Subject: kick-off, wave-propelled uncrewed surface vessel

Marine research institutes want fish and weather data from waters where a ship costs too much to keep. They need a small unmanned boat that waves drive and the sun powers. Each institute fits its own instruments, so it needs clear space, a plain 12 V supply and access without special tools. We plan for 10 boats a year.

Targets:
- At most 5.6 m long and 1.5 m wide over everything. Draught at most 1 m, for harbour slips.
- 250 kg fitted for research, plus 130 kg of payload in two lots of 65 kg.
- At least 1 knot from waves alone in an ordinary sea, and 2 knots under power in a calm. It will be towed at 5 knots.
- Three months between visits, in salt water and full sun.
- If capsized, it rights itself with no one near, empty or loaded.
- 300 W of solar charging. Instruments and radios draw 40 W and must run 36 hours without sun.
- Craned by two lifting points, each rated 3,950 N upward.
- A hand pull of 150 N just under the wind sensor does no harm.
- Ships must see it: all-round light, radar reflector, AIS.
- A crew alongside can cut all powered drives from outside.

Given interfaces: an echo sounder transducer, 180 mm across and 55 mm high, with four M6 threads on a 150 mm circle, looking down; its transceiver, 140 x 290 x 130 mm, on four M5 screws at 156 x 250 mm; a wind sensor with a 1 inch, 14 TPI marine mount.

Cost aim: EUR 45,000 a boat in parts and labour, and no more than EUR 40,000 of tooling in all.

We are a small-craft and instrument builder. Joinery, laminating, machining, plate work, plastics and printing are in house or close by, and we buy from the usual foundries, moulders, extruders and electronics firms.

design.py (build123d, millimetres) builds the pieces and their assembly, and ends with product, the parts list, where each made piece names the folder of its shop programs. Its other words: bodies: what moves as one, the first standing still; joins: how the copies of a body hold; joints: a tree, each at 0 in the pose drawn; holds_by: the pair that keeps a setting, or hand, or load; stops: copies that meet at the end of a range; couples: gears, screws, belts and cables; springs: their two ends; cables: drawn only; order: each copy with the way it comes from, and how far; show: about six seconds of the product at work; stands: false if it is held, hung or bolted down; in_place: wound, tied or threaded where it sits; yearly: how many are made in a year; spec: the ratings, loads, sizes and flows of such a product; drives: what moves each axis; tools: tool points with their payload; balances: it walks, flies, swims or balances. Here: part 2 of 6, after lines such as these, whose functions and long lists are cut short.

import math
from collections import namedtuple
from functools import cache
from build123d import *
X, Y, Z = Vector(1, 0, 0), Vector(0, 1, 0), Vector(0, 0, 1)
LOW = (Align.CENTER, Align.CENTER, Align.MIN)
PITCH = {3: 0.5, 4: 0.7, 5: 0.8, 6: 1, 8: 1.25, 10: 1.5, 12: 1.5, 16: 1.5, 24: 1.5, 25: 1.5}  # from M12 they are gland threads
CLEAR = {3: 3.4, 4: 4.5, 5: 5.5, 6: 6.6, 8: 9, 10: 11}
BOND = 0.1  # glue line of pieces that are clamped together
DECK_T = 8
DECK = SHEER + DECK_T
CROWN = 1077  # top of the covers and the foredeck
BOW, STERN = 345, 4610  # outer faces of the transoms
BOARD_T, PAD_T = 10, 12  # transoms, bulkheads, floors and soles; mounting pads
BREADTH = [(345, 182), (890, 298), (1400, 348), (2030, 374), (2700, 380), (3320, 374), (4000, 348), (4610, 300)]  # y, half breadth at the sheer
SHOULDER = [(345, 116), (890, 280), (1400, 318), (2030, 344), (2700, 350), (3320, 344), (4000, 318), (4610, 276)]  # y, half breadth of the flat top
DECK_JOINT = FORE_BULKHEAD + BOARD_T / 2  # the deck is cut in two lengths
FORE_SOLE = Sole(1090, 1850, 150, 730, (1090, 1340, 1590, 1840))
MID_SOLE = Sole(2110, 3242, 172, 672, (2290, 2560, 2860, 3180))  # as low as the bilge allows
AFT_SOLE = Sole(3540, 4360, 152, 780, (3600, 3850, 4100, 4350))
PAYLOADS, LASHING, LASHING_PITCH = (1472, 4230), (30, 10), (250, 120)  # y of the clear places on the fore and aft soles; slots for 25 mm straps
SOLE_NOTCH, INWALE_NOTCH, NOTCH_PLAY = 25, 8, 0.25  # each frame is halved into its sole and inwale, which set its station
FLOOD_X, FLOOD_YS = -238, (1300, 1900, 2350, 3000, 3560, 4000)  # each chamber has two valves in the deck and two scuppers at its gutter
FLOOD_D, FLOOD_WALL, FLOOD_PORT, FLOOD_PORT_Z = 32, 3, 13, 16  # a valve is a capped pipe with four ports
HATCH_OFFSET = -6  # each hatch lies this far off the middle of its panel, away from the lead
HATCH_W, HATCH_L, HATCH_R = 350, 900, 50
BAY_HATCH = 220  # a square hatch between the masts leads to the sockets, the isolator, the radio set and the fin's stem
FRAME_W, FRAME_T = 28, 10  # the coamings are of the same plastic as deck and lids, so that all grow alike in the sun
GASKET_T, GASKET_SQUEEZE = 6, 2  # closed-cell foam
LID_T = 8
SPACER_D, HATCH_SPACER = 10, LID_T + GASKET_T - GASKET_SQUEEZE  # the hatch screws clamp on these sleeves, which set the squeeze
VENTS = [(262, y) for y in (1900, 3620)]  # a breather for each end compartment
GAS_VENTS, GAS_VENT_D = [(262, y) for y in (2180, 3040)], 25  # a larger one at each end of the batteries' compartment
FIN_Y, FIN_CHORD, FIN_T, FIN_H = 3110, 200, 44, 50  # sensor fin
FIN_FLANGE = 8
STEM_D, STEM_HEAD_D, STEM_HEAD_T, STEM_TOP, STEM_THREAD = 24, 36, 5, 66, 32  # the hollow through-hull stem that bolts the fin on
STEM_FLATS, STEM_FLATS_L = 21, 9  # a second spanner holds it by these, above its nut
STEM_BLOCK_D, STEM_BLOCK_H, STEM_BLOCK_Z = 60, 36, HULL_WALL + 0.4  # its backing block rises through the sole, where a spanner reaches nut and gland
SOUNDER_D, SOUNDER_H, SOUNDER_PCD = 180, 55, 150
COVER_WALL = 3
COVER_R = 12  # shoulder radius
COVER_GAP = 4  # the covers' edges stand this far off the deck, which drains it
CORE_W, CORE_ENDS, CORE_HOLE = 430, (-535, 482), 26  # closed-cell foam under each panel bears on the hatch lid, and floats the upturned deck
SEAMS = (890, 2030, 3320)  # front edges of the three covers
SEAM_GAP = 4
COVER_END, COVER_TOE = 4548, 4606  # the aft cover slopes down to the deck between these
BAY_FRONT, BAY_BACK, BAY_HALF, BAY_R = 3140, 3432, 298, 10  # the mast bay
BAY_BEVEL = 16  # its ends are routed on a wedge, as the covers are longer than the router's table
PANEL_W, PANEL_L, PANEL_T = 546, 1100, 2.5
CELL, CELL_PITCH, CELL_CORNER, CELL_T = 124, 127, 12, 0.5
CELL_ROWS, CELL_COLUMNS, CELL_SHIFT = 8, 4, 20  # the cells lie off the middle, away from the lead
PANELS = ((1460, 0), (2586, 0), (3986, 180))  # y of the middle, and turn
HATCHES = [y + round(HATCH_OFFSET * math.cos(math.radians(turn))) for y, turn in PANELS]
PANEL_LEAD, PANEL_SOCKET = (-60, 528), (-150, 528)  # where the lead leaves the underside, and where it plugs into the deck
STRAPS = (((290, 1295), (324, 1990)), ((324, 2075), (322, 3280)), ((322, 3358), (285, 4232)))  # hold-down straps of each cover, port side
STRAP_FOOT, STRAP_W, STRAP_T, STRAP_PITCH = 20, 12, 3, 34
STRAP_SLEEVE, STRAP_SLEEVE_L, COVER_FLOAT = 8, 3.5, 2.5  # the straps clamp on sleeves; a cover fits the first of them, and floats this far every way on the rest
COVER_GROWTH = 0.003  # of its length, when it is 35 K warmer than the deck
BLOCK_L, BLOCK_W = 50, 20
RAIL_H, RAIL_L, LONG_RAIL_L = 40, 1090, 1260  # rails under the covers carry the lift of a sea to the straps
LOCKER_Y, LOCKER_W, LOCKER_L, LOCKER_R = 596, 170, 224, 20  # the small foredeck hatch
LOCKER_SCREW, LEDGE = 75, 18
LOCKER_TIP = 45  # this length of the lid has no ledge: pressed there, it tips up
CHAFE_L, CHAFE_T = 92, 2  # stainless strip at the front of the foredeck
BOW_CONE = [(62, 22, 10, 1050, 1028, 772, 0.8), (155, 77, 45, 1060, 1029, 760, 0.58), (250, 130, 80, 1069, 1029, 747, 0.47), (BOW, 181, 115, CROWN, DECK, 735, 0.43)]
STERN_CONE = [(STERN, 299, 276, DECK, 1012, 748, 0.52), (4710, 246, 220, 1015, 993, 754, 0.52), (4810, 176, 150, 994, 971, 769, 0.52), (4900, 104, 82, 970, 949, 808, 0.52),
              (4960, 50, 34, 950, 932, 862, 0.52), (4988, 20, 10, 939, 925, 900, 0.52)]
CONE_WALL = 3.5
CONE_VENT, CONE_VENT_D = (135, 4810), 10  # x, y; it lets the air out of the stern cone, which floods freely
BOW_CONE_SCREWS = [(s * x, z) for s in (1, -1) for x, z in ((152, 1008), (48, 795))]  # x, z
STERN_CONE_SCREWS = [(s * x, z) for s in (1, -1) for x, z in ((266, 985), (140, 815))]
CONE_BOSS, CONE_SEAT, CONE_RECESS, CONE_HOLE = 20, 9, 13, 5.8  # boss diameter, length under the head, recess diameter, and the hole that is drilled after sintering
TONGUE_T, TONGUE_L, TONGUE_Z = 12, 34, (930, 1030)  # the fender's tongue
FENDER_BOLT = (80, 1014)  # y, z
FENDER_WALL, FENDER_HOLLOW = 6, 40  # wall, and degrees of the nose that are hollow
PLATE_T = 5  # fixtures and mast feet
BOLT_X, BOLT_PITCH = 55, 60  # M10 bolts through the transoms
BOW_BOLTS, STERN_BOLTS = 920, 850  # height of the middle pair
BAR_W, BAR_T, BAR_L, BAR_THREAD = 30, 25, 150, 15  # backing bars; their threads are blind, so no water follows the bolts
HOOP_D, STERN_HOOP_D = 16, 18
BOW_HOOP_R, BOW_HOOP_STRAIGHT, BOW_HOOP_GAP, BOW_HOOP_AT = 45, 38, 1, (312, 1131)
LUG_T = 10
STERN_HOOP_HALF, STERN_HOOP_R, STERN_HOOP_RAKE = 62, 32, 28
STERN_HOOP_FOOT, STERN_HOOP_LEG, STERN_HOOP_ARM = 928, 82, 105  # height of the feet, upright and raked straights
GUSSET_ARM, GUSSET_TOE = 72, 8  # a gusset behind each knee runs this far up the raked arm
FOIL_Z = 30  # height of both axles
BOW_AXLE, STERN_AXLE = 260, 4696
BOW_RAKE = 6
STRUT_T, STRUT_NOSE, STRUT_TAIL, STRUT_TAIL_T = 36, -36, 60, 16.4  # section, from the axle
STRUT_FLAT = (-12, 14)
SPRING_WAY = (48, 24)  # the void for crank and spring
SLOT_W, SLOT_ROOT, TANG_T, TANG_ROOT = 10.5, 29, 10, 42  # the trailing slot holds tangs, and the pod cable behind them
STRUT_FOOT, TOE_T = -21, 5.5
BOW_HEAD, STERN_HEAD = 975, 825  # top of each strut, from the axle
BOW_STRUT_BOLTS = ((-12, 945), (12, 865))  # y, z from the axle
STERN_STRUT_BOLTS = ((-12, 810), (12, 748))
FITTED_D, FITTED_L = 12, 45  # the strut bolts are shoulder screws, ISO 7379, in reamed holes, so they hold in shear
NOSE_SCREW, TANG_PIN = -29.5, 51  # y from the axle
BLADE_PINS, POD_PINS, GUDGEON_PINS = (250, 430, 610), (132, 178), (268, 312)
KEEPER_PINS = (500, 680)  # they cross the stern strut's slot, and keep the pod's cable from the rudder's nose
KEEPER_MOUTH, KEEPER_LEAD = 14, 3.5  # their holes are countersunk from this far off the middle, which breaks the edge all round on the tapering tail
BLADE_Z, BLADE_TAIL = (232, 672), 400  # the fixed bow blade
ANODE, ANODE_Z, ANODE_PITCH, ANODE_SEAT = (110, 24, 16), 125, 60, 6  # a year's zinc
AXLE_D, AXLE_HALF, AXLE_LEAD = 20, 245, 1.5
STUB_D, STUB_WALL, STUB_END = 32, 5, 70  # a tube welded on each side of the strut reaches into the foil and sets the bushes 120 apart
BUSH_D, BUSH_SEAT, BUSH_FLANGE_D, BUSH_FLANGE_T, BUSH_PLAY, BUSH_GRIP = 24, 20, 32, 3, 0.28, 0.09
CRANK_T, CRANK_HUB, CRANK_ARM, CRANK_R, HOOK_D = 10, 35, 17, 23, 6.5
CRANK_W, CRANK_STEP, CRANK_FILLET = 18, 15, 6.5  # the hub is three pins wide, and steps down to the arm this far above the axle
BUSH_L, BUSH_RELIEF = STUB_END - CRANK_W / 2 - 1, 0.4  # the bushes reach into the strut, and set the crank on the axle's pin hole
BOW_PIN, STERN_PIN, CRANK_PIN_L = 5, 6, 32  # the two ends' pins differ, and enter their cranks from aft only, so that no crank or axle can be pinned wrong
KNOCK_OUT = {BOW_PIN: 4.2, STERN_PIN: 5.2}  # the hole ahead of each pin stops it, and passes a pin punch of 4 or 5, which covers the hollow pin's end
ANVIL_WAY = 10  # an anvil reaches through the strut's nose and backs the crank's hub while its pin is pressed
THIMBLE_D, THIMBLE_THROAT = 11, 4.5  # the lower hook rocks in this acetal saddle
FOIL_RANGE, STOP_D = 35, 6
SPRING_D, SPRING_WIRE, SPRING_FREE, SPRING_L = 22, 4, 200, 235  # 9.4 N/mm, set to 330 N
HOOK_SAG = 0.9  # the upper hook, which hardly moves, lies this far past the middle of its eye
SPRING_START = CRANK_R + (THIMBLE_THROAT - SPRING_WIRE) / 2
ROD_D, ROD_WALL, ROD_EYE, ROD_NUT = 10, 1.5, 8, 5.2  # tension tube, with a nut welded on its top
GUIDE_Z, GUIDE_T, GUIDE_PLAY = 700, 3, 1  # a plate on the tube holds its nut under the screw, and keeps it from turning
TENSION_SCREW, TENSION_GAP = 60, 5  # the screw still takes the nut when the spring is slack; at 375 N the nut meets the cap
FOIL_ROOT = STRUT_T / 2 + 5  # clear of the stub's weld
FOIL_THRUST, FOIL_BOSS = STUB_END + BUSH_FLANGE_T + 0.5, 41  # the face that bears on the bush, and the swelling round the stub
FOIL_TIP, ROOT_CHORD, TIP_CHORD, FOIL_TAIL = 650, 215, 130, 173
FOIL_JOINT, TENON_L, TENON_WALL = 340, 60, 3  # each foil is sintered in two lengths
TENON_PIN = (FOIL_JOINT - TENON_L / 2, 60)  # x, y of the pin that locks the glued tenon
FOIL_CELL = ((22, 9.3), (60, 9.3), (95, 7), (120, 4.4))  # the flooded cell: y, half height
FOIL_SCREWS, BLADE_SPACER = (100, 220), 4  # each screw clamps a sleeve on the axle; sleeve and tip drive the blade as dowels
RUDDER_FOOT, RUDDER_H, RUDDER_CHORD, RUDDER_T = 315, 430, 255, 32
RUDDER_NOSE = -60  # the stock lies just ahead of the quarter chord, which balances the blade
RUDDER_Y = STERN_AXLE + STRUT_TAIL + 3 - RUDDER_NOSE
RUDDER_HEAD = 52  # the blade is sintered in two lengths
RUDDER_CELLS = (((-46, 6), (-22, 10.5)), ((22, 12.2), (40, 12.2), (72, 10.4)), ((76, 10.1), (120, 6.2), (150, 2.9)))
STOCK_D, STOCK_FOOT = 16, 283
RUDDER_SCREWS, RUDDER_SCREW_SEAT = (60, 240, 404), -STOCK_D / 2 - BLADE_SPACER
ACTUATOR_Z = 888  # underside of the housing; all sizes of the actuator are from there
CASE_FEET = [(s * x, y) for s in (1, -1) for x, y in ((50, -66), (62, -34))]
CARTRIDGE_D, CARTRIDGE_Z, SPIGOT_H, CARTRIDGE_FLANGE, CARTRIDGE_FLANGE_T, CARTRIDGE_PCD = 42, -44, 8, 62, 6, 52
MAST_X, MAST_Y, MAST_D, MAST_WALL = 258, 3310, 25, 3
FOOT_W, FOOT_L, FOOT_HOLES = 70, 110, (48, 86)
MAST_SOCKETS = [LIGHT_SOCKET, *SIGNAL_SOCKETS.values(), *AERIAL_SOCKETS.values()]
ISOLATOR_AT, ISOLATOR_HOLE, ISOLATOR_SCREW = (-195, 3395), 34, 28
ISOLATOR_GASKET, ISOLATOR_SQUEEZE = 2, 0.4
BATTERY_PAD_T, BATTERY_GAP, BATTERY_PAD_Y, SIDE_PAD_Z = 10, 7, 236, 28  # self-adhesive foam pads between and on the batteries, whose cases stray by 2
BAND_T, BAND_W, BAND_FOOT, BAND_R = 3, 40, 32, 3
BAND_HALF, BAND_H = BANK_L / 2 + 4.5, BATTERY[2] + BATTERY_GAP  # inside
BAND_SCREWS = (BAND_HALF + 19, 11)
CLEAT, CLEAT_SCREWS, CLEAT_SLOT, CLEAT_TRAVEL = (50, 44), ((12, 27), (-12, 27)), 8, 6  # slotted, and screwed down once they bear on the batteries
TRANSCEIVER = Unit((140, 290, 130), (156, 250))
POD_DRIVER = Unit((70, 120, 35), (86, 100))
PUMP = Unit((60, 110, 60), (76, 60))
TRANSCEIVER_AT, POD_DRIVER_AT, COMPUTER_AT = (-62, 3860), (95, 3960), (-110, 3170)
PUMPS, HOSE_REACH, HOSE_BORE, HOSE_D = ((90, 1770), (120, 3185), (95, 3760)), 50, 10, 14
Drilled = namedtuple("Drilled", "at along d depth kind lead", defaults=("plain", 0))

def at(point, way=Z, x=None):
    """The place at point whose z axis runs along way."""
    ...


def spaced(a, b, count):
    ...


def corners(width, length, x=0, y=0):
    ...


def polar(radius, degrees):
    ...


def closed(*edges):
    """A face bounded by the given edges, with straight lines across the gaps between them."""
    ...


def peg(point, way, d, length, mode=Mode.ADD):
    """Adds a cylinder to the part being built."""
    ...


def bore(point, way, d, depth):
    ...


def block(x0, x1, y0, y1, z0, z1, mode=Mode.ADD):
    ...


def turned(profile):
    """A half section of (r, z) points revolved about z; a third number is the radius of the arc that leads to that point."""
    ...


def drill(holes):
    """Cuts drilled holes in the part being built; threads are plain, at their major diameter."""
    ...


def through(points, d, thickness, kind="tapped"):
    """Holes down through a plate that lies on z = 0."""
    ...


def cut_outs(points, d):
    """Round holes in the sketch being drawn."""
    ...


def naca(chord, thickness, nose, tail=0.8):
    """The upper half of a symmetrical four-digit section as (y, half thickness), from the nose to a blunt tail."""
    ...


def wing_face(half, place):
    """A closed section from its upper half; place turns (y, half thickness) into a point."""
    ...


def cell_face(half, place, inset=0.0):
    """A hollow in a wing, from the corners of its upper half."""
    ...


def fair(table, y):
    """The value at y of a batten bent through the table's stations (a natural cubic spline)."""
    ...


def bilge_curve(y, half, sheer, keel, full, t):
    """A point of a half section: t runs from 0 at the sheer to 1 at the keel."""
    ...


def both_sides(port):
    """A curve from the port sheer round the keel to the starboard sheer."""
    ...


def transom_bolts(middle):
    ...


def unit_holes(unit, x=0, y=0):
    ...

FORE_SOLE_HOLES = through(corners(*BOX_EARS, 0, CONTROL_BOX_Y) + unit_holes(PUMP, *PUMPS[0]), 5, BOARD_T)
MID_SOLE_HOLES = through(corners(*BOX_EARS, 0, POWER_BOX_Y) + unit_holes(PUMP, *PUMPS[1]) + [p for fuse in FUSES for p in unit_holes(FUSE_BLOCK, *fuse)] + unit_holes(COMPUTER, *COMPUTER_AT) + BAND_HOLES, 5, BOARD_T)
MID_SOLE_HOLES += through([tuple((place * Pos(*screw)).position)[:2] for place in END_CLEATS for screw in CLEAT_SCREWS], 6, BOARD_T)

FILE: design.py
AFT_SOLE_HOLES = through(unit_holes(TRANSCEIVER, *TRANSCEIVER_AT) + unit_holes(POD_DRIVER, *POD_DRIVER_AT) + unit_holes(PUMP, *PUMPS[2]), 5, BOARD_T)


PUMP_PORTS = [(s * 16, -PUMP.size[1] / 2 - 14, 44) for s in (1, -1)]  # outlet, inlet


def sole_board(sole, holes, pump, payload=None):
    """It has notches for its floors, an opening for the pump's suction hose, and either slots round a payload or an opening for the fin's stem."""
    with BuildPart() as board:
        with BuildSketch():
            with Locations((0, (sole.front + sole.back) / 2)):
                RectangleRounded(2 * sole.half, sole.back - sole.front, 6)
            with Locations(*[(s * sole.half, front + BOARD_T / 2) for front in sole.floors for s in (1, -1)]):
                Rectangle(2 * SOLE_NOTCH, BOARD_T + 2 * NOTCH_PLAY, mode=Mode.SUBTRACT)
            cut_outs([(pump[0] + PUMP_PORTS[1][0], pump[1] + PUMP_PORTS[1][1] - HOSE_REACH)], 32)
            if payload:
                with Locations(*corners(*LASHING_PITCH, 0, payload)):
                    SlotOverall(LASHING[0] + LASHING[1], LASHING[1], rotation=90, mode=Mode.SUBTRACT)
            else:
                cut_outs([(0, FIN_Y)], STEM_BLOCK_D + 6)
        extrude(amount=BOARD_T)
        drill(holes)
    return board.part


def make_fore_sole():
    return sole_board(FORE_SOLE, FORE_SOLE_HOLES, PUMPS[0], PAYLOADS[0])


def make_mid_sole():
    return sole_board(MID_SOLE, MID_SOLE_HOLES, PUMPS[1])


def make_aft_sole():
    return sole_board(AFT_SOLE, AFT_SOLE_HOLES, PUMPS[2], PAYLOADS[1])


def make_battery_cleat():
    """Its edge on y = 0 bears on a battery."""
    with BuildPart() as cleat:
        with BuildSketch():
            RectangleRounded(*CLEAT, 4, align=(Align.CENTER, Align.MIN))
            with Locations(*CLEAT_SCREWS):
                SlotCenterToCenter(2 * CLEAT_TRAVEL, CLEAT_SLOT, rotation=90, mode=Mode.SUBTRACT)
        extrude(amount=BOARD_T)
    return cleat.part


def make_battery_band():
    """A hat-shaped band that lies fore and aft and holds a pair of batteries down, also upside down."""
    inner, outer, toe, top = BAND_HALF, BAND_HALF + BAND_T, BAND_HALF + BAND_FOOT, BAND_H
    with BuildPart() as band:
        with BuildSketch(Plane.XZ) as side:
            half = [(inner, top), (inner, 0), (toe, 0), (toe, BAND_T), (outer, BAND_T), (outer, top + BAND_T)]
            Polygon(*half, *[(-x, z) for x, z in half[::-1]], align=None)
            for points, radius in (([half[0], half[4]], BAND_R), ([half[1], half[5]], BAND_R + BAND_T)):
                fillet([v for v in side.vertices() if any(math.dist((abs(v.X), v.Y), p) < 0.01 for p in points)], radius)
        extrude(amount=BAND_W / 2, both=True)
        for x, y in corners(2 * BAND_SCREWS[0], 2 * BAND_SCREWS[1]):
            bore((x, y, 0), Z, CLEAR[5], BAND_T)
    return band.part


def make_battery_pad():
    with BuildPart() as pad:
        with BuildSketch():
            RectangleRounded(BAND_W, BAND_W, 3)
        extrude(amount=BATTERY_PAD_T)
    return pad.part


# ================================================================ deck and hatches
PANEL_PLACES = [Pos(0, y, CROWN) * Rot(0, 0, turn) for y, turn in PANELS]
PANEL_LEADS, PANEL_SOCKETS = ([tuple((place * Pos(*point)).position)[:2] for place in PANEL_PLACES] for point in (PANEL_LEAD, PANEL_SOCKET))
MASTS = [(MAST_X, MAST_Y), (-MAST_X, MAST_Y)]
FOOT_BOLTS = [p for mast in MASTS for p in corners(*FOOT_HOLES, *mast)]
ISOLATOR_SCREWS = [(s * ISOLATOR_SCREW, 0) for s in (1, -1)]
ISOLATOR_PAD_HOLES = through(ISOLATOR_SCREWS, 4, FRAME_T)
STRAP_PLACES = [[(s * x, y) for x, y in straps for s in (1, -1)] for straps in STRAPS]
STRAP_SCREWS = [[(x, y + s * STRAP_PITCH / 2) for x, y in places for s in (1, -1)] for places in STRAP_PLACES]
BLOCK_SCREW_SEATS = [[Drilled((x, y, 0), Z, 5, DECK_T, "sunk") for x, y in screws] for screws in STRAP_SCREWS]
FORE_DECK_HOLES = through(PANEL_SOCKETS[:1] + VENTS[:1], 12, DECK_T) + BLOCK_SCREW_SEATS[0]
AFT_DECK_HOLES = through(PANEL_SOCKETS[1:] + MAST_SOCKETS + VENTS[1:], 12, DECK_T) + through(GAS_VENTS, GAS_VENT_D, DECK_T) + BLOCK_SCREW_SEATS[1] + BLOCK_SCREW_SEATS[2]
FLOOD_PIPES = [(FLOOD_X, y) for y in FLOOD_YS]
BAY_Y = (BAY_FRONT + BAY_BACK) / 2
HATCH_PITCH, HATCH_CORNER = 125, 2 * (polar(HATCH_R + FRAME_W / 2, 45)[0] - HATCH_R)
HATCH_SCREWS = ([(s * (HATCH_W + FRAME_W) / 2, k * HATCH_PITCH) for s in (1, -1) for k in range(-3, 4)]
                + corners(HATCH_W + HATCH_CORNER, HATCH_L + HATCH_CORNER) + corners(HATCH_W / 3, HATCH_L + FRAME_W))
BAY_SCREWS = [polar((BAY_HATCH + FRAME_W) / 2, a) for a in (0, 90, 180, 270)] + corners(BAY_HATCH + HATCH_CORNER, BAY_HATCH + HATCH_CORNER)
Hatch = namedtuple("Hatch", "width length screws")
MAIN, BAY = Hatch(HATCH_W, HATCH_L, HATCH_SCREWS), Hatch(BAY_HATCH, BAY_HATCH, BAY_SCREWS)
HATCH_FRAME_HOLES, BAY_FRAME_HOLES = (through(hatch.screws, 7, FRAME_T, "plain") for hatch in (MAIN, BAY))  # inserts M6
HATCH_LID_Z = DECK + FRAME_T + GASKET_T - GASKET_SQUEEZE


def deck_outline(y0, y1):
    return closed(*(Edge.make_spline([(s * fair(BREADTH, y), y, 0) for y in spaced(a, b, 20)]) for s, a, b in ((1, y0, y1), (-1, y1, y0))))


def hatch_opening(hatch):
    RectangleRounded(hatch.width, hatch.length, HATCH_R, mode=Mode.SUBTRACT)


def make_fore_deck():
    with BuildPart() as deck:
        with BuildSketch():
            add(deck_outline(BOW, DECK_JOINT))
            with Locations((0, HATCHES[0])):
                hatch_opening(MAIN)
            cut_outs(FLOOD_PIPES[:2], FLOOD_D + 2 * BOND)
        extrude(amount=DECK_T)
        drill(FORE_DECK_HOLES)
    return deck.part


def make_aft_deck():
    with BuildPart() as deck:
        with BuildSketch():
            add(deck_outline(DECK_JOINT, STERN))
            with Locations(*[(0, y) for y in HATCHES[1:]]):
                hatch_opening(MAIN)
            with Locations((0, BAY_Y)):
                hatch_opening(BAY)
            cut_outs(FOOT_BOLTS, CLEAR[8])  # wide, as the backings are in the hull before the deck
            cut_outs([ISOLATOR_AT], ISOLATOR_HOLE)
            cut_outs(FLOOD_PIPES[2:], FLOOD_D + 2 * BOND)
        extrude(amount=DECK_T)
        drill(AFT_DECK_HOLES)
    return deck.part


def hatch_rim(hatch):
    RectangleRounded(hatch.width + 2 * FRAME_W, hatch.length + 2 * FRAME_W, HATCH_R + FRAME_W)


def hatch_frame(hatch, holes):
    with BuildPart() as frame:
        with BuildSketch():
            hatch_rim(hatch)
            hatch_opening(hatch)
        extrude(amount=FRAME_T)
        drill(holes)
    return frame.part


def make_hatch_frame():
    return hatch_frame(MAIN, HATCH_FRAME_HOLES)


def make_bay_frame():
    return hatch_frame(BAY, BAY_FRAME_HOLES)


def make_hatch_gasket(hatch=MAIN):
    with BuildPart() as gasket:
        with BuildSketch():
            hatch_rim(hatch)
            hatch_opening(hatch)
            cut_outs(hatch.screws, SPACER_D + 1)
        extrude(amount=GASKET_T)
    return gasket.part


def make_hatch_lid(hatch=MAIN):
    with BuildPart() as lid:
        with BuildSketch():
            hatch_rim(hatch)
            cut_outs(hatch.screws, SPACER_D + 1)
        extrude(amount=LID_T)
    return lid.part


def isolator_seat():
    SlotOverall(2 * ISOLATOR_SCREW + 20, 48)
    Circle(ISOLATOR_HOLE / 2, mode=Mode.SUBTRACT)


def make_isolator_pad():
    """Lifts the switch out of standing water; the deck closes its threads."""
    with BuildPart() as pad:
        with BuildSketch():
            isolator_seat()
        extrude(amount=FRAME_T)
        drill(ISOLATOR_PAD_HOLES)
    return pad.part


def make_isolator_gasket():
    with BuildPart() as gasket:
        with BuildSketch():
            isolator_seat()
            cut_outs(ISOLATOR_SCREWS, CLEAR[4])
        extrude(amount=ISOLATOR_GASKET)
    return gasket.part


# ================================================================ covers, foredeck and panels
def foredeck_top(y):
    (y0, front), (y1, back) = SHOULDER[:2]
    return front + (back - front) * (y - y0) / (y1 - y0)


def cover_section(y, wall, foot, top):
    """Flat top of that half breadth and two sloping shoulders at station y, down to the height foot."""
    slope = math.atan2(CROWN - DECK, fair(BREADTH, y) - top)
    centre = Vector(top - COVER_R * math.tan(slope / 2), y, CROWN - COVER_R)
    arc = [centre + Vector(math.sin(a), 0, math.cos(a)) * (COVER_R - wall) for a in (slope, slope / 2, 0)]
    toe = arc[0] + Vector(1 / math.tan(slope), 0, -1) * (arc[0].Z - foot)
    other = [Vector(-p.X, p.Y, p.Z) for p in arc[::-1]]
    return closed(Edge.make_line(toe, arc[0]), Edge.make_three_point_arc(*arc), Edge.make_three_point_arc(*other), Edge.make_line(other[-1], (-toe.X, y, foot)))


def cover_body(y0, y1, wall=0.0, foot=DECK + COVER_GAP, top=lambda y: fair(SHOULDER, y)):
    with BuildPart() as body:
        loft([cover_section(y, wall, foot, top(y)) for y in spaced(y0, y1, 9)])
    return body.part


def aft_cover_body(y0, wall=0.0, foot=DECK + COVER_GAP):
    """The aft cover ends in a slope, rounded like the shoulders."""
    way = Vector(0, CROWN - DECK, COVER_TOE - COVER_END).normalized()
    end = Plane(Vector(0, COVER_TOE, DECK) - way * wall, z_dir=way)
    with BuildPart() as body:
        add(cover_body(y0, COVER_TOE + 30, wall, foot))
        split(bisect_by=end, keep=Keep.BOTTOM)
        slope = min(body.faces(), key=lambda f: (f.normal_at() - way).length)
        fillet([e for e in slope.edges() if e.center().Z > foot + 1], COVER_R / 2 - wall + 1)
    return body.part


def cover_holes(cover):
    """One fixed point; the floating holes lie nearer to it by half of what the cover grows."""
    fixed, *others = (Vector(point) for point in STRAP_SCREWS[cover])
    floating = [(round(p.X, 1), round(p.Y, 1)) for p in (point + (fixed - point) * (COVER_GROWTH / 2) for point in others)]
    holes = ((STRAP_SCREWS[cover][:1], STRAP_SLEEVE + 0.2), (floating, STRAP_SLEEVE + 2 * COVER_FLOAT), ([PANEL_LEADS[cover]], 12))
    return [Drilled((x, y, CROWN), -Z, d, COVER_WALL + 1) for points, d in holes for x, y in points]


def mast_bay(end, way):
    """The outline of the mast bay, from one of its ends; way is 1 if it opens aft from there."""
    with BuildSketch(Plane(Pos(0, end, CROWN - COVER_WALL / 2) * Rot(way * BAY_BEVEL, 0, 0))) as bay:
        with Locations((0, way * (BAY_BACK - BAY_FRONT) / 2)):
            RectangleRounded(2 * BAY_HALF, BAY_BACK - BAY_FRONT, BAY_R)
    return bay.sketch


def make_fore_cover():
    with BuildPart() as cover:
        add(cover_body(SEAMS[0], SEAMS[1] - SEAM_GAP))
        add(cover_body(SEAMS[0] - 5, SEAMS[1] + 5, COVER_WALL, DECK - 2), mode=Mode.SUBTRACT)
        drill(cover_holes(0))
    return cover.part


def make_mid_cover():
    with BuildPart() as cover:
        add(cover_body(SEAMS[1], SEAMS[2] - SEAM_GAP))
        add(cover_body(SEAMS[1] - 5, SEAMS[2] + 5, COVER_WALL, DECK - 2), mode=Mode.SUBTRACT)
        extrude(mast_bay(BAY_FRONT, 1), amount=80, both=True, mode=Mode.SUBTRACT)
        drill(cover_holes(1))
    return cover.part


def make_aft_cover():
    with BuildPart() as cover:
        add(aft_cover_body(SEAMS[2]))
        add(aft_cover_body(SEAMS[2] - 5, COVER_WALL, DECK - 2), mode=Mode.SUBTRACT)
        extrude(mast_bay(BAY_BACK, -1), amount=80, both=True, mode=Mode.SUBTRACT)
        drill(cover_holes(2))
    return cover.part


CORE_T = CROWN - COVER_WALL - HATCH_LID_Z - LID_T


def make_cover_core():
    """Drawn about the middle of its panel, with a hole over each hatch screw."""
    front, back = CORE_ENDS
    with BuildPart() as core:
        with BuildSketch():
            with Locations((0, (front + back) / 2)):
                RectangleRounded(CORE_W, back - front, 20)
            cut_outs([(x, y + HATCH_OFFSET) for x, y in HATCH_SCREWS], CORE_HOLE)
        extrude(amount=CORE_T)
    return core.part


def make_cover_rail(length=RAIL_L):
    """Its top edge, on y = 0, is bonded under a cover."""
    with BuildPart() as rail:
        with BuildSketch() as outline:
            Rectangle(length, RAIL_H, align=(Align.MIN, Align.MAX))
            fillet(outline.vertices().group_by(Axis.Y)[0], 12)
        extrude(amount=BOARD_T)
    return rail.part


def rail_places(x, y, splay):
    return [Pos(s * x, y, CROWN - COVER_WALL) * Rot(0, 0, -s * splay) * along(-BOARD_T / 2) for s in (1, -1)]


BLOCK_H = CROWN - COVER_WALL - DECK - 0.2
STRAP_Z = DECK + BLOCK_H + STRAP_SLEEVE_L
STRAP_HOLES = [(0, s * STRAP_PITCH / 2) for s in (1, -1)]
BLOCK_HOLES = [Drilled((x, y, z), way, 5, depth, "blind") for z, way, depth in ((BLOCK_H, -Z, 12), (0, Z, 14)) for x, y in STRAP_HOLES]


def make_cover_block():
    with BuildPart() as post:
        Box(BLOCK_W, BLOCK_L, BLOCK_H, align=LOW)
        drill(BLOCK_HOLES)
    return post.part

def make_cover_strap():
    with BuildPart() as strap:
        with BuildSketch() as outline:
            Rectangle(STRAP_W, STRAP_PITCH)
            with Locations(*STRAP_HOLES):
                Circle(STRAP_FOOT / 2)
            fillet([v for v in outline.vertices() if abs(v.X) < STRAP_W / 2 + 0.01], 4)
            cut_outs(STRAP_HOLES, CLEAR[5])
        extrude(amount=STRAP_T)
    return strap.part


def make_foredeck():
    with BuildPart() as foredeck:
        add(cover_body(BOW + BOND, SEAMS[0] - SEAM_GAP, 0, DECK + BOND, foredeck_top))
        add(cover_body(BOW - 5, SEAMS[0], COVER_WALL, DECK - 2, foredeck_top), mode=Mode.SUBTRACT)
        with BuildSketch(Plane.XY.offset(CROWN - 10)):
            with Locations((0, LOCKER_Y)):
                RectangleRounded(LOCKER_W, LOCKER_L, LOCKER_R)
        extrude(amount=20, mode=Mode.SUBTRACT)
    return foredeck.part


LOCKER_SCREWS = [(s * LOCKER_SCREW, 0) for s in (1, -1)]
LEDGE_HOLES = through(LOCKER_SCREWS, 5, BOARD_T)


def make_locker_ledge():
    with BuildPart() as ledge:
        with BuildSketch():
            RectangleRounded(LOCKER_W + 2 * LEDGE, LOCKER_L + 2 * LEDGE, LOCKER_R + LEDGE)
            RectangleRounded(LOCKER_W - 2 * LEDGE - 4, LOCKER_L - 2 * LEDGE, 10, mode=Mode.SUBTRACT)
            with Locations((0, (LOCKER_L - LOCKER_TIP) / 2)):
                RectangleRounded(LOCKER_W, LOCKER_TIP, 3, mode=Mode.SUBTRACT)
        extrude(amount=BOARD_T)
        drill(LEDGE_HOLES)
    return ledge.part


def make_locker_lid():
    with BuildPart() as lid:
        with BuildSketch():
            RectangleRounded(LOCKER_W - 3, LOCKER_L - 3, LOCKER_R - 1.5)
            cut_outs(LOCKER_SCREWS, CLEAR[5])
        extrude(amount=COVER_WALL)
    return lid.part


def make_chafe_plate():
    """Takes the knocks of the lifting hook behind the bow hoop."""
    front, back = (foredeck_top(y) - 6 for y in (BOW, BOW + CHAFE_L))
    with BuildPart() as plate:
        with BuildSketch() as outline:
            Polygon((front, 0), (back, CHAFE_L), (-back, CHAFE_L), (-front, 0), align=None)
            fillet(outline.vertices(), 3)
        extrude(amount=CHAFE_T)
    return plate.part


def make_panel_laminate():
    with BuildPart() as laminate:
        with BuildSketch():
            RectangleRounded(PANEL_W, PANEL_L, 6)
        extrude(amount=PANEL_T)
        peg((*PANEL_LEAD, 0), -Z, 10, 6)  # the sealed outlet of the lead
    return laminate.part


def make_panel_cells():
    """32 cells with clipped corners, joined by their ribbons."""
    with BuildPart() as cells:
        with BuildSketch(Plane.XY.offset(PANEL_T)) as pattern:
            with Locations((0, -CELL_SHIFT)):
                with GridLocations(CELL_PITCH, CELL_PITCH, CELL_COLUMNS, CELL_ROWS):
                    Rectangle(CELL, CELL)
            chamfer(pattern.vertices(), CELL_CORNER)
            with Locations((0, -CELL_SHIFT)):
                with GridLocations(CELL_PITCH, 0, CELL_COLUMNS, 1):
                    Rectangle(CELL - 3 * CELL_CORNER, CELL_PITCH * (CELL_ROWS - 1))
                with Locations((0, CELL_PITCH * (CELL_ROWS - 1) / 2)):
                    Rectangle(CELL_PITCH * (CELL_COLUMNS - 1), 5)
        extrude(amount=CELL_T)
    return cells.part


SOUNDER_SCREWS = [polar(SOUNDER_PCD / 2, a) for a in (45, 135, 225, 315)]


def make_sensor_fin():
    """A short streamlined stem with a flange for the echo sounder's transducer."""
    with BuildPart() as fin:
        with BuildSketch():
            add(wing_face(naca(FIN_CHORD, FIN_T, -0.42 * FIN_CHORD, 1.5), lambda y, t: (t, y, 0)))
        extrude(amount=-FIN_H)
        peg((0, 0, -FIN_H), Z, SOUNDER_D, FIN_FLANGE)
        bore((0, 0, 0), -Z, STEM_D + 0.4, FIN_H)
        bore((0, 0, -FIN_H), Z, STEM_HEAD_D + 0.4, STEM_HEAD_T + 0.5)
        for x, y in SOUNDER_SCREWS:
            bore((x, y, -FIN_H), Z, CLEAR[6], FIN_FLANGE)
    return fin.part


STEM_SEAT, STEM_BORE = STEM_HEAD_T + 0.5 - FIN_H, 16 - PITCH[16]
STEM_OUTSIDE = [(STEM_HEAD_D / 2, STEM_SEAT - STEM_HEAD_T), (STEM_HEAD_D / 2, STEM_SEAT), (STEM_D / 2, STEM_SEAT), (STEM_D / 2, STEM_TOP - 1), (STEM_D / 2 - 1, STEM_TOP)]
STEM_HOLES = [Drilled((0, 0, STEM_TOP), -Z, 16, 12, "blind")]


def make_fin_stem():
    """Clamps the fin and the skin to the backing block; the transducer's cable comes up inside it to a gland in its top."""
    with BuildPart() as stem:
        add(turned([(STEM_BORE / 2, STEM_SEAT - STEM_HEAD_T), *STEM_OUTSIDE, (STEM_BORE / 2, STEM_TOP)]))
        bore(STEM_HOLES[0].at, -Z, 16, STEM_HOLES[0].depth)
        for s in (1, -1):
            block(s * STEM_FLATS / 2, s * STEM_D, -STEM_D, STEM_D, STEM_TOP - STEM_FLATS_L, STEM_TOP, Mode.SUBTRACT)
    return stem.part


STEM_BLOCK_HOLES = through([(0, 0)], STEM_D + 0.5, STEM_BLOCK_H, "plain")


def make_stem_block():
    with BuildPart() as backing:
        peg((0, 0, 0), Z, STEM_BLOCK_D, STEM_BLOCK_H)
        drill(STEM_BLOCK_HOLES)
    return backing.part


def make_transducer():
    r = SOUNDER_D / 2
    with BuildPart() as transducer:
        add(turned([(0, 0), (r, 0), (r, 15 - SOUNDER_H), (r - 15, -SOUNDER_H, 15), (0, -SOUNDER_H)]))
        for x, y in SOUNDER_SCREWS:
            bore((x, y, 0), -Z, 6, 14)
    return transducer.part


# ================================================================ cones and fender
def cone_section(row, wall=0.0):
    y, half, top_half, top, sheer, keel, full = row
    half, top_half, top, keel = half - 1.25 * wall, top_half - 0.6 * wall, top - wall, keel + 1.2 * wall
    sheer -= 0.3 * wall
    bottom = both_sides([bilge_curve(y, half, sheer, keel, full, t) for t in spaced(0, 1, 9)])
    return closed(bottom, Edge.make_line((-top_half, y, top), (top_half, y, top)))


def cone_row(rows, y):
    return (y, *(fair([(row[0], row[k]) for row in rows], y) for k in range(1, 7)))


def cone_body(rows, y0, y1, wall=0.0):
    with BuildPart() as body:
        loft([cone_section(cone_row(rows, y), wall) for y in spaced(y0, y1, 9)])
    return body.part


def cone_room(rows, y0, y1, screws, rim, way):
    """The inside of a cone, less the bosses round its screws."""
    with BuildPart() as room:
        add(cone_body(rows, y0, y1, CONE_WALL))
        for x, z in screws:
            peg((x, rim - 2 * way.Y, z), way, CONE_BOSS, 250, Mode.SUBTRACT)
    return room.part


BOW_CONE_HOLES, STERN_CONE_HOLES = ([Drilled(Vector(x, rim, z), way, CONE_HOLE, CONE_SEAT) for x, z in screws] for screws, rim, way in ((BOW_CONE_SCREWS, BOW, -Y), (STERN_CONE_SCREWS, STERN, Y)))


def cone_screw_seats(holes):
    drill(holes)
    for hole in holes:
        bore(hole.at + hole.along * CONE_SEAT, hole.along, CONE_RECESS, 280)


BOW_STRUT = Pos(0, BOW_AXLE, FOIL_Z) * Rot(BOW_RAKE, 0, 0)
STERN_STRUT = Pos(0, STERN_AXLE, FOIL_Z)
KEEL_SLOT = STRUT_T + 3
LUG_FRONT = BOW_HOOP_AT[0] - 36
FENDER_SEAT = 13  # half the width over the seats of the fender bolt


def make_bow_cone():
    """Slides on from ahead, round the strut and the lug of the hoop."""
    front, rim = BOW_CONE[0][0], BOW_CONE[-1][0]
    with BuildPart() as cone:
        add(cone_body(BOW_CONE, front, rim))
        add(cone_room(BOW_CONE, front + TONGUE_L + 6, rim + 1, BOW_CONE_SCREWS, rim, -Y), mode=Mode.SUBTRACT)
        cone_screw_seats(BOW_CONE_HOLES)
        with BuildSketch(Plane.XY.offset(700)):
            with Locations((0, rim)):
                SlotOverall(2 * (rim - 128), KEEL_SLOT, rotation=90)
        extrude(amount=135, mode=Mode.SUBTRACT)
        block(-LUG_T / 2 - 1, LUG_T / 2 + 1, LUG_FRONT - 2, rim, DECK, CROWN + 1, Mode.SUBTRACT)
        block(-TONGUE_T / 2 - 0.2, TONGUE_T / 2 + 0.2, front, front + TONGUE_L + 1, TONGUE_Z[0] - 0.5, TONGUE_Z[1] + 0.5, Mode.SUBTRACT)
        bore((-50, *FENDER_BOLT), X, CLEAR[5], 100)
        for s in (1, -1):
            bore((s * FENDER_SEAT, *FENDER_BOLT), X * s, 14, 40)
    return cone.part


def fender_row(degrees):
    """The fender's sections shrink toward the stem, along a quarter of an ellipse."""
    y, half, top_half, top, sheer, keel, full = BOW_CONE[0]
    a = math.radians(degrees)
    k = 0.25 + 0.75 * math.cos(a) - 0.1 * math.sin(2 * a)
    return y * (1 - math.sin(a)), half * k, top_half * k, top - 26 * (1 - k), sheer - 14 * (1 - k), keel + 14 * (1 - k), full


def fender_body():
    return Solid.make_loft([cone_section(fender_row(a)).outer_wire() for a in spaced(0, 90, 6)])


def fender_hollow():
    return Solid.make_loft([cone_section(fender_row(a), FENDER_WALL).outer_wire() for a in spaced(0, FENDER_HOLLOW, 3)])


def fender_tongue():
    with BuildPart() as tongue:
        block(-TONGUE_T / 2, TONGUE_T / 2, fender_row(FENDER_HOLLOW)[0], BOW_CONE[0][0] + TONGUE_L, *TONGUE_Z)
    return tongue.part


def make_fender():
    """The black rubber stem, hollow from behind and bolted by its tongue."""
    with BuildPart() as fender:
        add(fender_body())
        add(fender_hollow(), mode=Mode.SUBTRACT)
        add(fender_tongue())
        bore((-TONGUE_T, *FENDER_BOLT), X, CLEAR[5], 2 * TONGUE_T)
    return fender.part


STERN_HOOP_Y = STERN + PLATE_T + STERN_HOOP_D / 2


@cache
def make_stern_cone_port():
    """The stern cone is sintered in halves and bonded"""
    rim, tip = STERN_CONE[0][0], STERN_CONE[-1][0]
    with BuildPart() as cone:
        add(cone_body(STERN_CONE, rim, tip))
        add(cone_room(STERN_CONE, rim - 1, tip - 12, STERN_CONE_SCREWS, rim, Y), mode=Mode.SUBTRACT)
        cone_screw_seats(STERN_CONE_HOLES)
        with BuildSketch(Plane.XY.offset(700)):
            with Locations((0, rim)):
                SlotOverall(2 * (RUDDER_Y + 16 - rim), KEEL_SLOT, rotation=90)
        extrude(amount=100, mode=Mode.SUBTRACT)
        with BuildSketch(Plane.XY.offset(DECK - 25)):
            with Locations((STERN_HOOP_HALF, rim)):
                SlotOverall(124, STERN_HOOP_D + 4, rotation=90)
        extrude(amount=30, mode=Mode.SUBTRACT)
        bore((*CONE_VENT, DECK), -Z, CONE_VENT_D, 45)
        split(bisect_by=Plane.YZ)
    return cone.part


def make_stern_cone_starboard():
    with BuildPart() as cone:
        add(mirror(make_stern_cone_port(), Plane.YZ, mode=Mode.PRIVATE))
    return cone.part


# ================================================================ end fixtures: 316 plate, TIG welded
def plate_from(points, thickness, holes=(), radius=4):
    """A flat plate with rounded corners; holes: (points, diameter)."""
    with BuildPart() as plate:
        with BuildSketch() as outline:
            Polygon(*points, align=None)
            if radius:
                fillet(outline.vertices(), radius)
            for centres, d in holes:
                cut_outs(centres, d)
        extrude(amount=thickness)
    return plate.part


def mirrored(half):
    return [*half, *[(-x, y) for x, y in half[::-1]]]


def along(x):
    """The place of a plate that stands fore and aft, with its underside at x."""
    return at((x, 0, 0), X, Y)


def on_strut(strut, y, z):
    """Where a point of a strut lies, as y and z of the boat."""
    return tuple((strut * Pos(0, y, z)).position)[1:]


def make_bow_back_plate():
    return plate_from(mirrored([(74, 838), (74, 1005), (28, 1068)]), PLATE_T, [(transom_bolts(BOW_BOLTS), CLEAR[10])])


def make_stern_back_plate():
    return plate_from(mirrored([(60, 769), (80, 790), (80, 1015)]), PLATE_T, [(transom_bolts(STERN_BOLTS), CLEAR[10]), ([(0, 960)], 60)])


BOW_CHEEK_HOLES, STERN_CHEEK_HOLES = (through([on_strut(strut, *p) for p in bolts], FITTED_D, PLATE_T, "reamed") for strut, bolts in ((BOW_STRUT, BOW_STRUT_BOLTS), (STERN_STRUT, STERN_STRUT_BOLTS)))


def make_bow_cheek():
    root = BOW - PLATE_T
    with BuildPart() as cheek:
        add(plate_from([(root, 846), (root, 1005), on_strut(BOW_STRUT, -30, 968), on_strut(BOW_STRUT, -14, 842)], PLATE_T, [([(270, 928)], 70)], radius=0))
        drill(BOW_CHEEK_HOLES)
    return cheek.part


SHELF_Z = ACTUATOR_Z - PLATE_T


def make_stern_cheek():
    root, tip = STERN + PLATE_T, STERN_AXLE + 28
    with BuildPart() as cheek:
        add(plate_from([(root, 775), (root + 50, 763), (tip, 763), (tip, SHELF_Z), (root, SHELF_Z)], PLATE_T, radius=0))
        drill(STERN_CHEEK_HOLES)
    return cheek.part


def make_hoop_lug():
    root, top = BOW - PLATE_T, BOW_HOOP_AT[1] - BOW_HOOP_R - HOOP_D / 2
    return plate_from([(root, 900), (root, top), (LUG_FRONT, top), (LUG_FRONT, top - 50), (root - 20, 900)], LUG_T, radius=0)


def make_actuator_shelf():
    """Drawn about the rudder's axis."""
    root = STERN + PLATE_T - RUDDER_Y
    with BuildPart() as shelf:
        with BuildSketch():
            Polygon(*mirrored([(40, root), (40, root + 30), (72, -90), (72, -22)]), align=None)
            cut_outs([(0, 0)], CARTRIDGE_FLANGE + 6)
            cut_outs([(0, STERN_AXLE - RUDDER_Y)], 16)  # the key that sets the foil spring passes ahead of the actuator
            cut_outs(CASE_FEET, CLEAR[6])
        extrude(amount=PLATE_T)
    return shelf.part


BAR_HOLES = [Drilled((0, k * BOLT_PITCH, 0), Z, 10, BAR_THREAD, "blind") for k in (-1, 0, 1)]


def make_backing_bar():
    with BuildPart() as bar:
        Box(BAR_W, BAR_L, BAR_T, align=LOW)
        drill(BAR_HOLES)
    return bar.part


def make_bow_hoop():
    """An oval link in the centre plane; its ends meet on the lug, in the weld."""
    r, half, gap = BOW_HOOP_R, BOW_HOOP_STRAIGHT / 2, BOW_HOOP_GAP / 2
    with BuildPart() as hoop:
        with BuildLine() as path:
            Line((gap, -r), (half, -r))
            ThreePointArc((half, -r), (half + r, 0), (half, r))
            Line((half, r), (-half, r))
            ThreePointArc((-half, r), (-half - r, 0), (-half, -r))
            Line((-half, -r), (-gap, -r))
        with BuildSketch(Plane((gap, -r, 0), z_dir=X)):
            Circle(HOOP_D / 2)
        sweep(path=path.wire())
    return hoop.part


HOOP_KNEE = STERN_HOOP_LEG + STERN_HOOP_R * math.tan(math.radians(STERN_HOOP_RAKE / 2))


def make_stern_hoop():
    """An arch across the boat, raked aft; its feet lie on the back plate."""
    knee, rake = Z * HOOP_KNEE, Vector(0, *polar(1, 90 - STERN_HOOP_RAKE))
    crown = knee + rake * (HOOP_KNEE - STERN_HOOP_LEG + STERN_HOOP_ARM + STERN_HOOP_R)
    side = X * STERN_HOOP_HALF
    with BuildPart() as hoop:
        with BuildLine() as path:
            FilletPolyline(side, side + knee, side + crown, crown - side, knee - side, -side, radius=STERN_HOOP_R)
        with BuildSketch(Plane(side, z_dir=Z)):
            Circle(STERN_HOOP_D / 2)
        sweep(path=path.wire())
    return hoop.part


def make_hoop_gusset():
    """Fills the hollow of a knee; drawn from the middle of the hoop's foot."""
    r = STERN_HOOP_D / 2 + 0.05
    knee = Vector(r, HOOP_KNEE - r * math.tan(math.radians(STERN_HOOP_RAKE / 2)))
    top = knee + Vector(*polar(GUSSET_ARM, 90 - STERN_HOOP_RAKE))
    with BuildPart() as gusset:
        with BuildSketch():
            with BuildLine():
                FilletPolyline((r, 0), knee, top, radius=STERN_HOOP_R - r)
                Polyline(top, top + Vector(*polar(GUSSET_TOE, -STERN_HOOP_RAKE)), (r + GUSSET_TOE, 0), (r, 0))
            make_face()
        extrude(amount=PLATE_T, dir=Z)
    return gusset.part


# ================================================================ struts, with their springs
def strut_outline():
    """The outside of the extrusion: an elliptic nose, two flats for cheeks and bushes, and a tapering tail."""
    t, (front, back) = STRUT_T / 2, STRUT_FLAT
    with BuildSketch() as outline:
        with Locations((0, front)):
            Ellipse(t, front - STRUT_NOSE)
        split(bisect_by=Plane.XZ.offset(-front))
        with BuildLine():
            for s in (1, -1):
                Line((s * t, front), (s * t, back))
                TangentArc((s * t, back), (s * STRUT_TAIL_T / 2, STRUT_TAIL), tangent=(0, 1))
            Line((t, front), (-t, front))
            Line((STRUT_TAIL_T / 2, STRUT_TAIL), (-STRUT_TAIL_T / 2, STRUT_TAIL))
        make_face()
    return outline.sketch


def strut_section():
    with BuildSketch() as section:
        add(strut_outline())
        SlotOverall(*SPRING_WAY, rotation=90, mode=Mode.SUBTRACT)
        with Locations((0, STRUT_TAIL)):
            SlotOverall(2 * (STRUT_TAIL - SLOT_ROOT), SLOT_W, rotation=90, mode=Mode.SUBTRACT)
        fillet(section.vertices().group_by(Axis.Y)[-1], 1)
    return section.sketch


STOP_ANGLE = FOIL_RANGE + math.degrees(math.asin((CRANK_ARM + STOP_D) / 2 / CRANK_R))
STOP_PINS = [polar(CRANK_R, 90 + s * STOP_ANGLE) for s in (1, -1)]  # y, z
ANODE_SCREWS = [ANODE_Z + s * ANODE_PITCH / 2 for s in (-1, 1)]


def strut_holes(head, bolts, pins, rake, crank_pin):
    side, aft = STRUT_T / 2, Vector(0, *polar(1, -rake))
    crossing = [((0, 0), BUSH_D, "reamed"), *((p, STOP_D, "plain") for p in STOP_PINS), *((p, FITTED_D, "reamed") for p in bolts), *(((TANG_PIN, z), 5, "plain") for z in pins)]
    return [*(Drilled((side, y, z), -X, d, STRUT_T, kind) for (y, z), d, kind in crossing),
            Drilled(aft * (SLOT_ROOT + 2), -aft, crank_pin + 0.8, 9.5), Drilled(aft * (STRUT_NOSE - 1), aft, ANVIL_WAY, 16),  # the crank's pin is pressed in from aft, and driven out from ahead
            *(Drilled((side, 0, z), -X, 5, side - SPRING_WAY[1] / 2, "tapped") for z in ANODE_SCREWS),
            Drilled((0, NOSE_SCREW, STRUT_FOOT), Z, 4, 10, "blind"), Drilled((0, NOSE_SCREW, head), -Z, 4, 10, "blind")]


BOW_STRUT_HOLES = strut_holes(BOW_HEAD, BOW_STRUT_BOLTS, BLADE_PINS, BOW_RAKE, BOW_PIN)
KEEPER_HOLES = [Drilled((s * KEEPER_MOUTH, TANG_PIN, z), X * -s, 5, 2 * KEEPER_MOUTH, lead=KEEPER_LEAD) for z in KEEPER_PINS for s in (1, -1)]
STERN_STRUT_HOLES = strut_holes(STERN_HEAD, STERN_STRUT_BOLTS, POD_PINS + GUDGEON_PINS, 0, STERN_PIN) + KEEPER_HOLES


def strut(head, holes):
    with BuildPart() as part:
        with BuildSketch(Plane.XY.offset(STRUT_FOOT)):
            add(strut_section())
        extrude(amount=head - STRUT_FOOT)
        drill(holes)
    return part.part


def make_bow_strut():
    return strut(BOW_HEAD, BOW_STRUT_HOLES)


def make_stern_strut():
    return strut(STERN_HEAD, STERN_STRUT_HOLES)


STUB_L = STUB_END - STRUT_T / 2
STUB_HOLES = through([(0, 0)], BUSH_D, STUB_L, "reamed")


def make_bush_stub():
    with BuildPart() as stub:
        peg((0, 0, 0), Z, STUB_D, STUB_L)
        drill(STUB_HOLES)
    return stub.part


def make_strut_toe():
    with BuildPart() as toe:
        extrude(strut_outline(), amount=TOE_T)
        fillet(toe.edges().group_by(Axis.Z)[0], 1.5)
        with BuildSketch(Plane.XY.offset(TOE_T)):
            SlotOverall(SPRING_WAY[0] - 0.6, SPRING_WAY[1] - 0.6, rotation=90)
        extrude(amount=3)
        bore((0, 0, 0), Z, 8, TOE_T + 3)  # drain
        drill([Drilled((0, NOSE_SCREW, 0), Z, 4, TOE_T, "sunk")])
    return toe.part


def make_strut_cap():
    with BuildPart() as cap:
        with BuildSketch():
            with Locations((0, -5)):
                SlotOverall(64, STRUT_T - 2, rotation=90)
            cut_outs([(0, 0)], CLEAR[6])
            cut_outs([(0, NOSE_SCREW)], CLEAR[4])
        extrude(amount=PLATE_T)
    return cap.part


BUSH_NOSE, BUSH_TIGHT = (BUSH_D - BUSH_RELIEF) / 2, (BUSH_D + BUSH_GRIP) / 2
BUSH_OUTSIDE = [(BUSH_NOSE - 0.5, -BUSH_L), (BUSH_NOSE, 1.5 - BUSH_L), (BUSH_NOSE, -BUSH_SEAT), (BUSH_TIGHT, 1.5 - BUSH_SEAT), (BUSH_TIGHT, 0), (BUSH_FLANGE_D / 2, 0), (BUSH_FLANGE_D / 2, BUSH_FLANGE_T)]
BUSH_BORE = (AXLE_D + BUSH_PLAY) / 2


def make_foil_bush():
    return turned([(BUSH_BORE, -BUSH_L), *BUSH_OUTSIDE, (BUSH_BORE + 0.5, BUSH_FLANGE_T), (BUSH_BORE, BUSH_FLANGE_T - 0.5)])


def crank_holes(rake, pin):
    """The pin's hole lies level in the boat, and is stepped; the bore has a lead-in on the side from which the axle comes."""
    aft, middle, r = Vector(*polar(1, -rake)), Z * (CRANK_T / 2), CRANK_HUB / 2
    return [Drilled(middle + Z * (CRANK_W / 2), -Z, AXLE_D + 0.03, CRANK_W, "reamed", 1), *through([(0, CRANK_R)], THIMBLE_D, CRANK_T, "reamed"),
            Drilled(middle + aft * r, -aft, pin, CRANK_PIN_L + 0.5, "stepped"), Drilled(middle - aft * r, aft, KNOCK_OUT[pin], 4)]


BOW_CRANK_HOLES, CRANK_HOLES = crank_holes(BOW_RAKE, BOW_PIN), crank_holes(0, STERN_PIN)


def crank_outline():
    with BuildSketch() as outline:
        Circle(CRANK_HUB / 2)
        SlotCenterPoint((0, CRANK_R / 2), (0, CRANK_R), CRANK_ARM)
        fillet([v for v in outline.vertices() if abs(math.hypot(v.X, v.Y) - CRANK_HUB / 2) < 0.01 and v.Y > 5], CRANK_FILLET)
    return outline.sketch


def make_crank(holes=CRANK_HOLES):
    """The spring pulls its arm in line with the strut, which centres the foils from either side."""
    with BuildPart() as crank:
        extrude(crank_outline().moved(Pos(0, 0, CRANK_T / 2)), amount=CRANK_W / 2, both=True)
        for z0, z1 in ((-CRANK_W, 0), (CRANK_T, CRANK_W)):
            block(-CRANK_HUB, CRANK_HUB, CRANK_STEP, 2 * CRANK_R, z0, z1, Mode.SUBTRACT)
        drill(holes)
    return crank.part


def make_bow_crank():
    return make_crank(BOW_CRANK_HOLES)


HOOK_R = SPRING_D / 2 - SPRING_WIRE  # inside the hook's bend
THIMBLE_MOUTH = THIMBLE_THROAT / 2 + HOOK_R - math.sqrt(HOOK_R ** 2 - CRANK_T ** 2 / 4)
THIMBLE_OUTSIDE = [(THIMBLE_D / 2 - 0.3, 0), ((THIMBLE_D + BUSH_GRIP) / 2, 1), ((THIMBLE_D + BUSH_GRIP) / 2, CRANK_T)]


def make_hook_thimble():
    """Its bore flares to the hook's own bend, so the wire bears along its whole length."""
    return turned([*THIMBLE_OUTSIDE, (THIMBLE_MOUTH, CRANK_T), (THIMBLE_THROAT / 2, CRANK_T / 2, -HOOK_R), (THIMBLE_MOUTH, 0, -HOOK_R)])


def axle_holes(pin):
    """All holes lie fore and aft, along x, where the lift doesn't strain the axle; so it is the same either way round."""
    return [Drilled((-AXLE_D / 2, 0, 0), X, pin, AXLE_D), *(Drilled((-AXLE_D / 2, 0, s * z), X, 6, AXLE_D, "tapped") for z in FOIL_SCREWS for s in (1, -1))]


AXLE_END = [(AXLE_D / 2, AXLE_HALF - 2 * AXLE_LEAD), (AXLE_D / 2 - AXLE_LEAD, AXLE_HALF)]


def axle(pin):
    with BuildPart() as part:
        add(turned([(0, -AXLE_HALF), *((r, -z) for r, z in AXLE_END[::-1]), *AXLE_END, (0, AXLE_HALF)]))
        drill(axle_holes(pin))
    return part.part


def make_bow_axle():
    return axle(BOW_PIN)


def make_stern_axle():
    return axle(STERN_PIN)


def make_foil_spring():
    """A tension spring with a hook at each end, drawn as its envelope. It works in still sea water, so its wire is super duplex."""
    with BuildPart() as spring:
        peg((0, 0, 0), Z, SPRING_D, SPRING_L)
        bore((0, 0, 0), Z, SPRING_D - 2 * SPRING_WIRE, SPRING_L)
        for s in (1, -1):  # the lower hook is flat
            block(-SPRING_D, SPRING_D, s * SPRING_WIRE / 2, s * SPRING_D, 0, SPRING_D / 2, Mode.SUBTRACT)
    return spring.part


ROD_FOOT = SPRING_START + SPRING_L - HOOK_SAG - ROD_EYE


def rod_length(head):
    return head - TENSION_GAP - ROD_NUT - ROD_FOOT


ROD_HOLES = [Drilled((ROD_D / 2, 0, ROD_EYE), -X, HOOK_D, ROD_D)]


def spring_rod(head):
    """The spring hooks into its eye; the tension screw hangs from the strut's cap and runs down into it."""
    with BuildPart() as rod:
        peg((0, 0, 0), Z, ROD_D, rod_length(head))
        bore((0, 0, 0), Z, ROD_D - 2 * ROD_WALL, rod_length(head))
        drill(ROD_HOLES)
    return rod.part


def make_bow_spring_rod():
    return spring_rod(BOW_HEAD)


def make_stern_spring_rod():
    return spring_rod(STERN_HEAD)


def make_rod_guide():
    with BuildPart() as guide:
        with BuildSketch():
            SlotOverall(*(side - 2 * GUIDE_PLAY for side in SPRING_WAY), rotation=90)
            Circle(ROD_D / 2 + 0.1, mode=Mode.SUBTRACT)
        extrude(amount=GUIDE_T)
    return guide.part


BLADE_HOLES = through([on_strut(BOW_STRUT, TANG_PIN, z) for z in BLADE_PINS], 5, TANG_T, "plain")


def make_bow_blade():
    """A fixed blade in the trailing slot of the bow strut."""
    (y0, z0), lean = on_strut(BOW_STRUT, TANG_ROOT - 4, 0), math.tan(math.radians(BOW_RAKE))
    low, high = BLADE_Z
    with BuildPart() as blade:
        add(plate_from([(y0 - (low - z0) * lean, low), (BLADE_TAIL, low + 8), (BLADE_TAIL, high + 14), (y0 - (high - z0) * lean, high)], TANG_T, radius=6))
        drill(BLADE_HOLES)
    return blade.part


def make_anode():
    with BuildPart() as anode:
        with BuildSketch():
            SlotOverall(*ANODE[:2])
        extrude(amount=ANODE[2])
        fillet(anode.edges().group_by(Axis.Z)[-1], 5)
        for s in (1, -1):
            bore((s * ANODE_PITCH / 2, 0, 0), Z, CLEAR[5], ANODE_SEAT)
            bore((s * ANODE_PITCH / 2, 0, ANODE_SEAT), Z, 10, ANODE[2])
    return anode.part


# ================================================================ foils
def foil_section(x):
    """NACA 0015 at the root, thinning to 0012; straight trailing edge."""
    chord = ROOT_CHORD - (ROOT_CHORD - TIP_CHORD) * (x / FOIL_TIP) ** 2.2
    return wing_face(naca(chord, chord * (0.15 - 0.03 * x / FOIL_TIP), FOIL_TAIL - chord), lambda y, t: (x, y, t))


def foil_cell(x, inset=0.0, rows=FOIL_CELL):
    return cell_face(rows, lambda y, t: (x, y, t), inset)


def blade_holes(centres, nose, cell):
    """Drilled from the nose after sintering, at the pitch of the shaft's threads: the seat of a sleeve, and behind the shaft that of the screw's tip."""
    return [hole for centre in centres for hole in (Drilled(centre + Y * nose, Y, SPACER_D + 0.4, -nose), Drilled(centre, Y, 6.4, cell + 1))]


TENON_HOLES = [Drilled((*TENON_PIN, 14), -Z, 5, 28)]
INNER_FOIL_HOLES = blade_holes([X * x for x in FOIL_SCREWS], FOIL_TAIL - ROOT_CHORD, FOIL_CELL[0][0]) + TENON_HOLES


def make_inner_foil():
    with BuildPart() as foil:
        loft([foil_section(x) for x in spaced(FOIL_ROOT, FOIL_JOINT, 5)])
        add(turned([(0, FOIL_ROOT), (FOIL_BOSS / 2, FOIL_ROOT), (FOIL_BOSS / 2, FOIL_THRUST), (AXLE_D / 2 + 2, FOIL_THRUST + 45, -125), (0, FOIL_THRUST + 45)]).moved(at((0, 0, 0), X, Y)))
        bore((FOIL_ROOT, 0, 0), X, STUB_D + 1.5, FOIL_THRUST - FOIL_ROOT)
        extrude(foil_cell(FOIL_ROOT + 4), amount=FOIL_JOINT, dir=X, mode=Mode.SUBTRACT)
        bore((FOIL_ROOT, 0, 0), X, AXLE_D + 0.4, AXLE_HALF + 2 - FOIL_ROOT)
        bore((FOIL_ROOT, 80, 0), X, 8, 5)  # floods the cell
        drill(INNER_FOIL_HOLES)
    return foil.part

def make_outer_foil():
    with BuildPart() as foil:
        loft([foil_section(x) for x in spaced(FOIL_JOINT, FOIL_TIP, 5)])
        extrude(foil_cell(FOIL_JOINT + 1, 0.25), amount=TENON_L + 1, dir=-X)
        extrude(foil_cell(FOIL_JOINT, 0.25 + TENON_WALL), amount=TENON_L + 1, dir=-X, mode=Mode.SUBTRACT)
        loft([foil_cell(FOIL_JOINT, 0.25 + TENON_WALL), foil_cell(FOIL_TIP - 30, rows=((60, 4.5), (85, 5.2), (110, 3.8), (130, 1.8)))], mode=Mode.SUBTRACT)
        bore((FOIL_TIP, 85, 0), -X, 5, 32)  # vents the cell
        drill(TENON_HOLES)
    return foil.part


# ================================================================ rudder
def rudder_holes(z0, z1):
    return blade_holes([Z * z for z in RUDDER_SCREWS if z0 < z < z1], RUDDER_NOSE, RUDDER_CELLS[1][0][0] + 3)


def rudder_length(z0, z1):
    """A length of the blade with the bore for the stock and the cross screws that fall in it."""
    with BuildPart() as part:
        extrude(wing_face(naca(RUDDER_CHORD, RUDDER_T, RUDDER_NOSE), lambda y, t: (t, y, z0)), amount=z1 - z0, dir=Z)
        bore((0, 0, z0), Z, STOCK_D + 0.4, z1 - z0)
        drill(rudder_holes(z0, z1))
    return part.part


RUDDER_JOINT = RUDDER_H - RUDDER_HEAD


def make_rudder_blade():
    with BuildPart() as blade:
        add(rudder_length(0, RUDDER_JOINT))
        for cell in RUDDER_CELLS:
            extrude(cell_face(cell, lambda y, t: (t, y, 4)), amount=RUDDER_H, dir=Z, mode=Mode.SUBTRACT)
            bore((0, cell[0][0] + 14, 0), Z, 6, 5)  # drain
    return blade.part


def make_rudder_head():
    with BuildPart() as head:
        add(rudder_length(RUDDER_JOINT, RUDDER_H))
        for cell in RUDDER_CELLS:
            extrude(cell_face(cell, lambda y, t: (t, y, RUDDER_JOINT + 1), 0.25), amount=26, dir=-Z)
            extrude(cell_face(cell, lambda y, t: (t, y, RUDDER_H - 4), 2.2), amount=RUDDER_H, dir=-Z, mode=Mode.SUBTRACT)
    return head.part
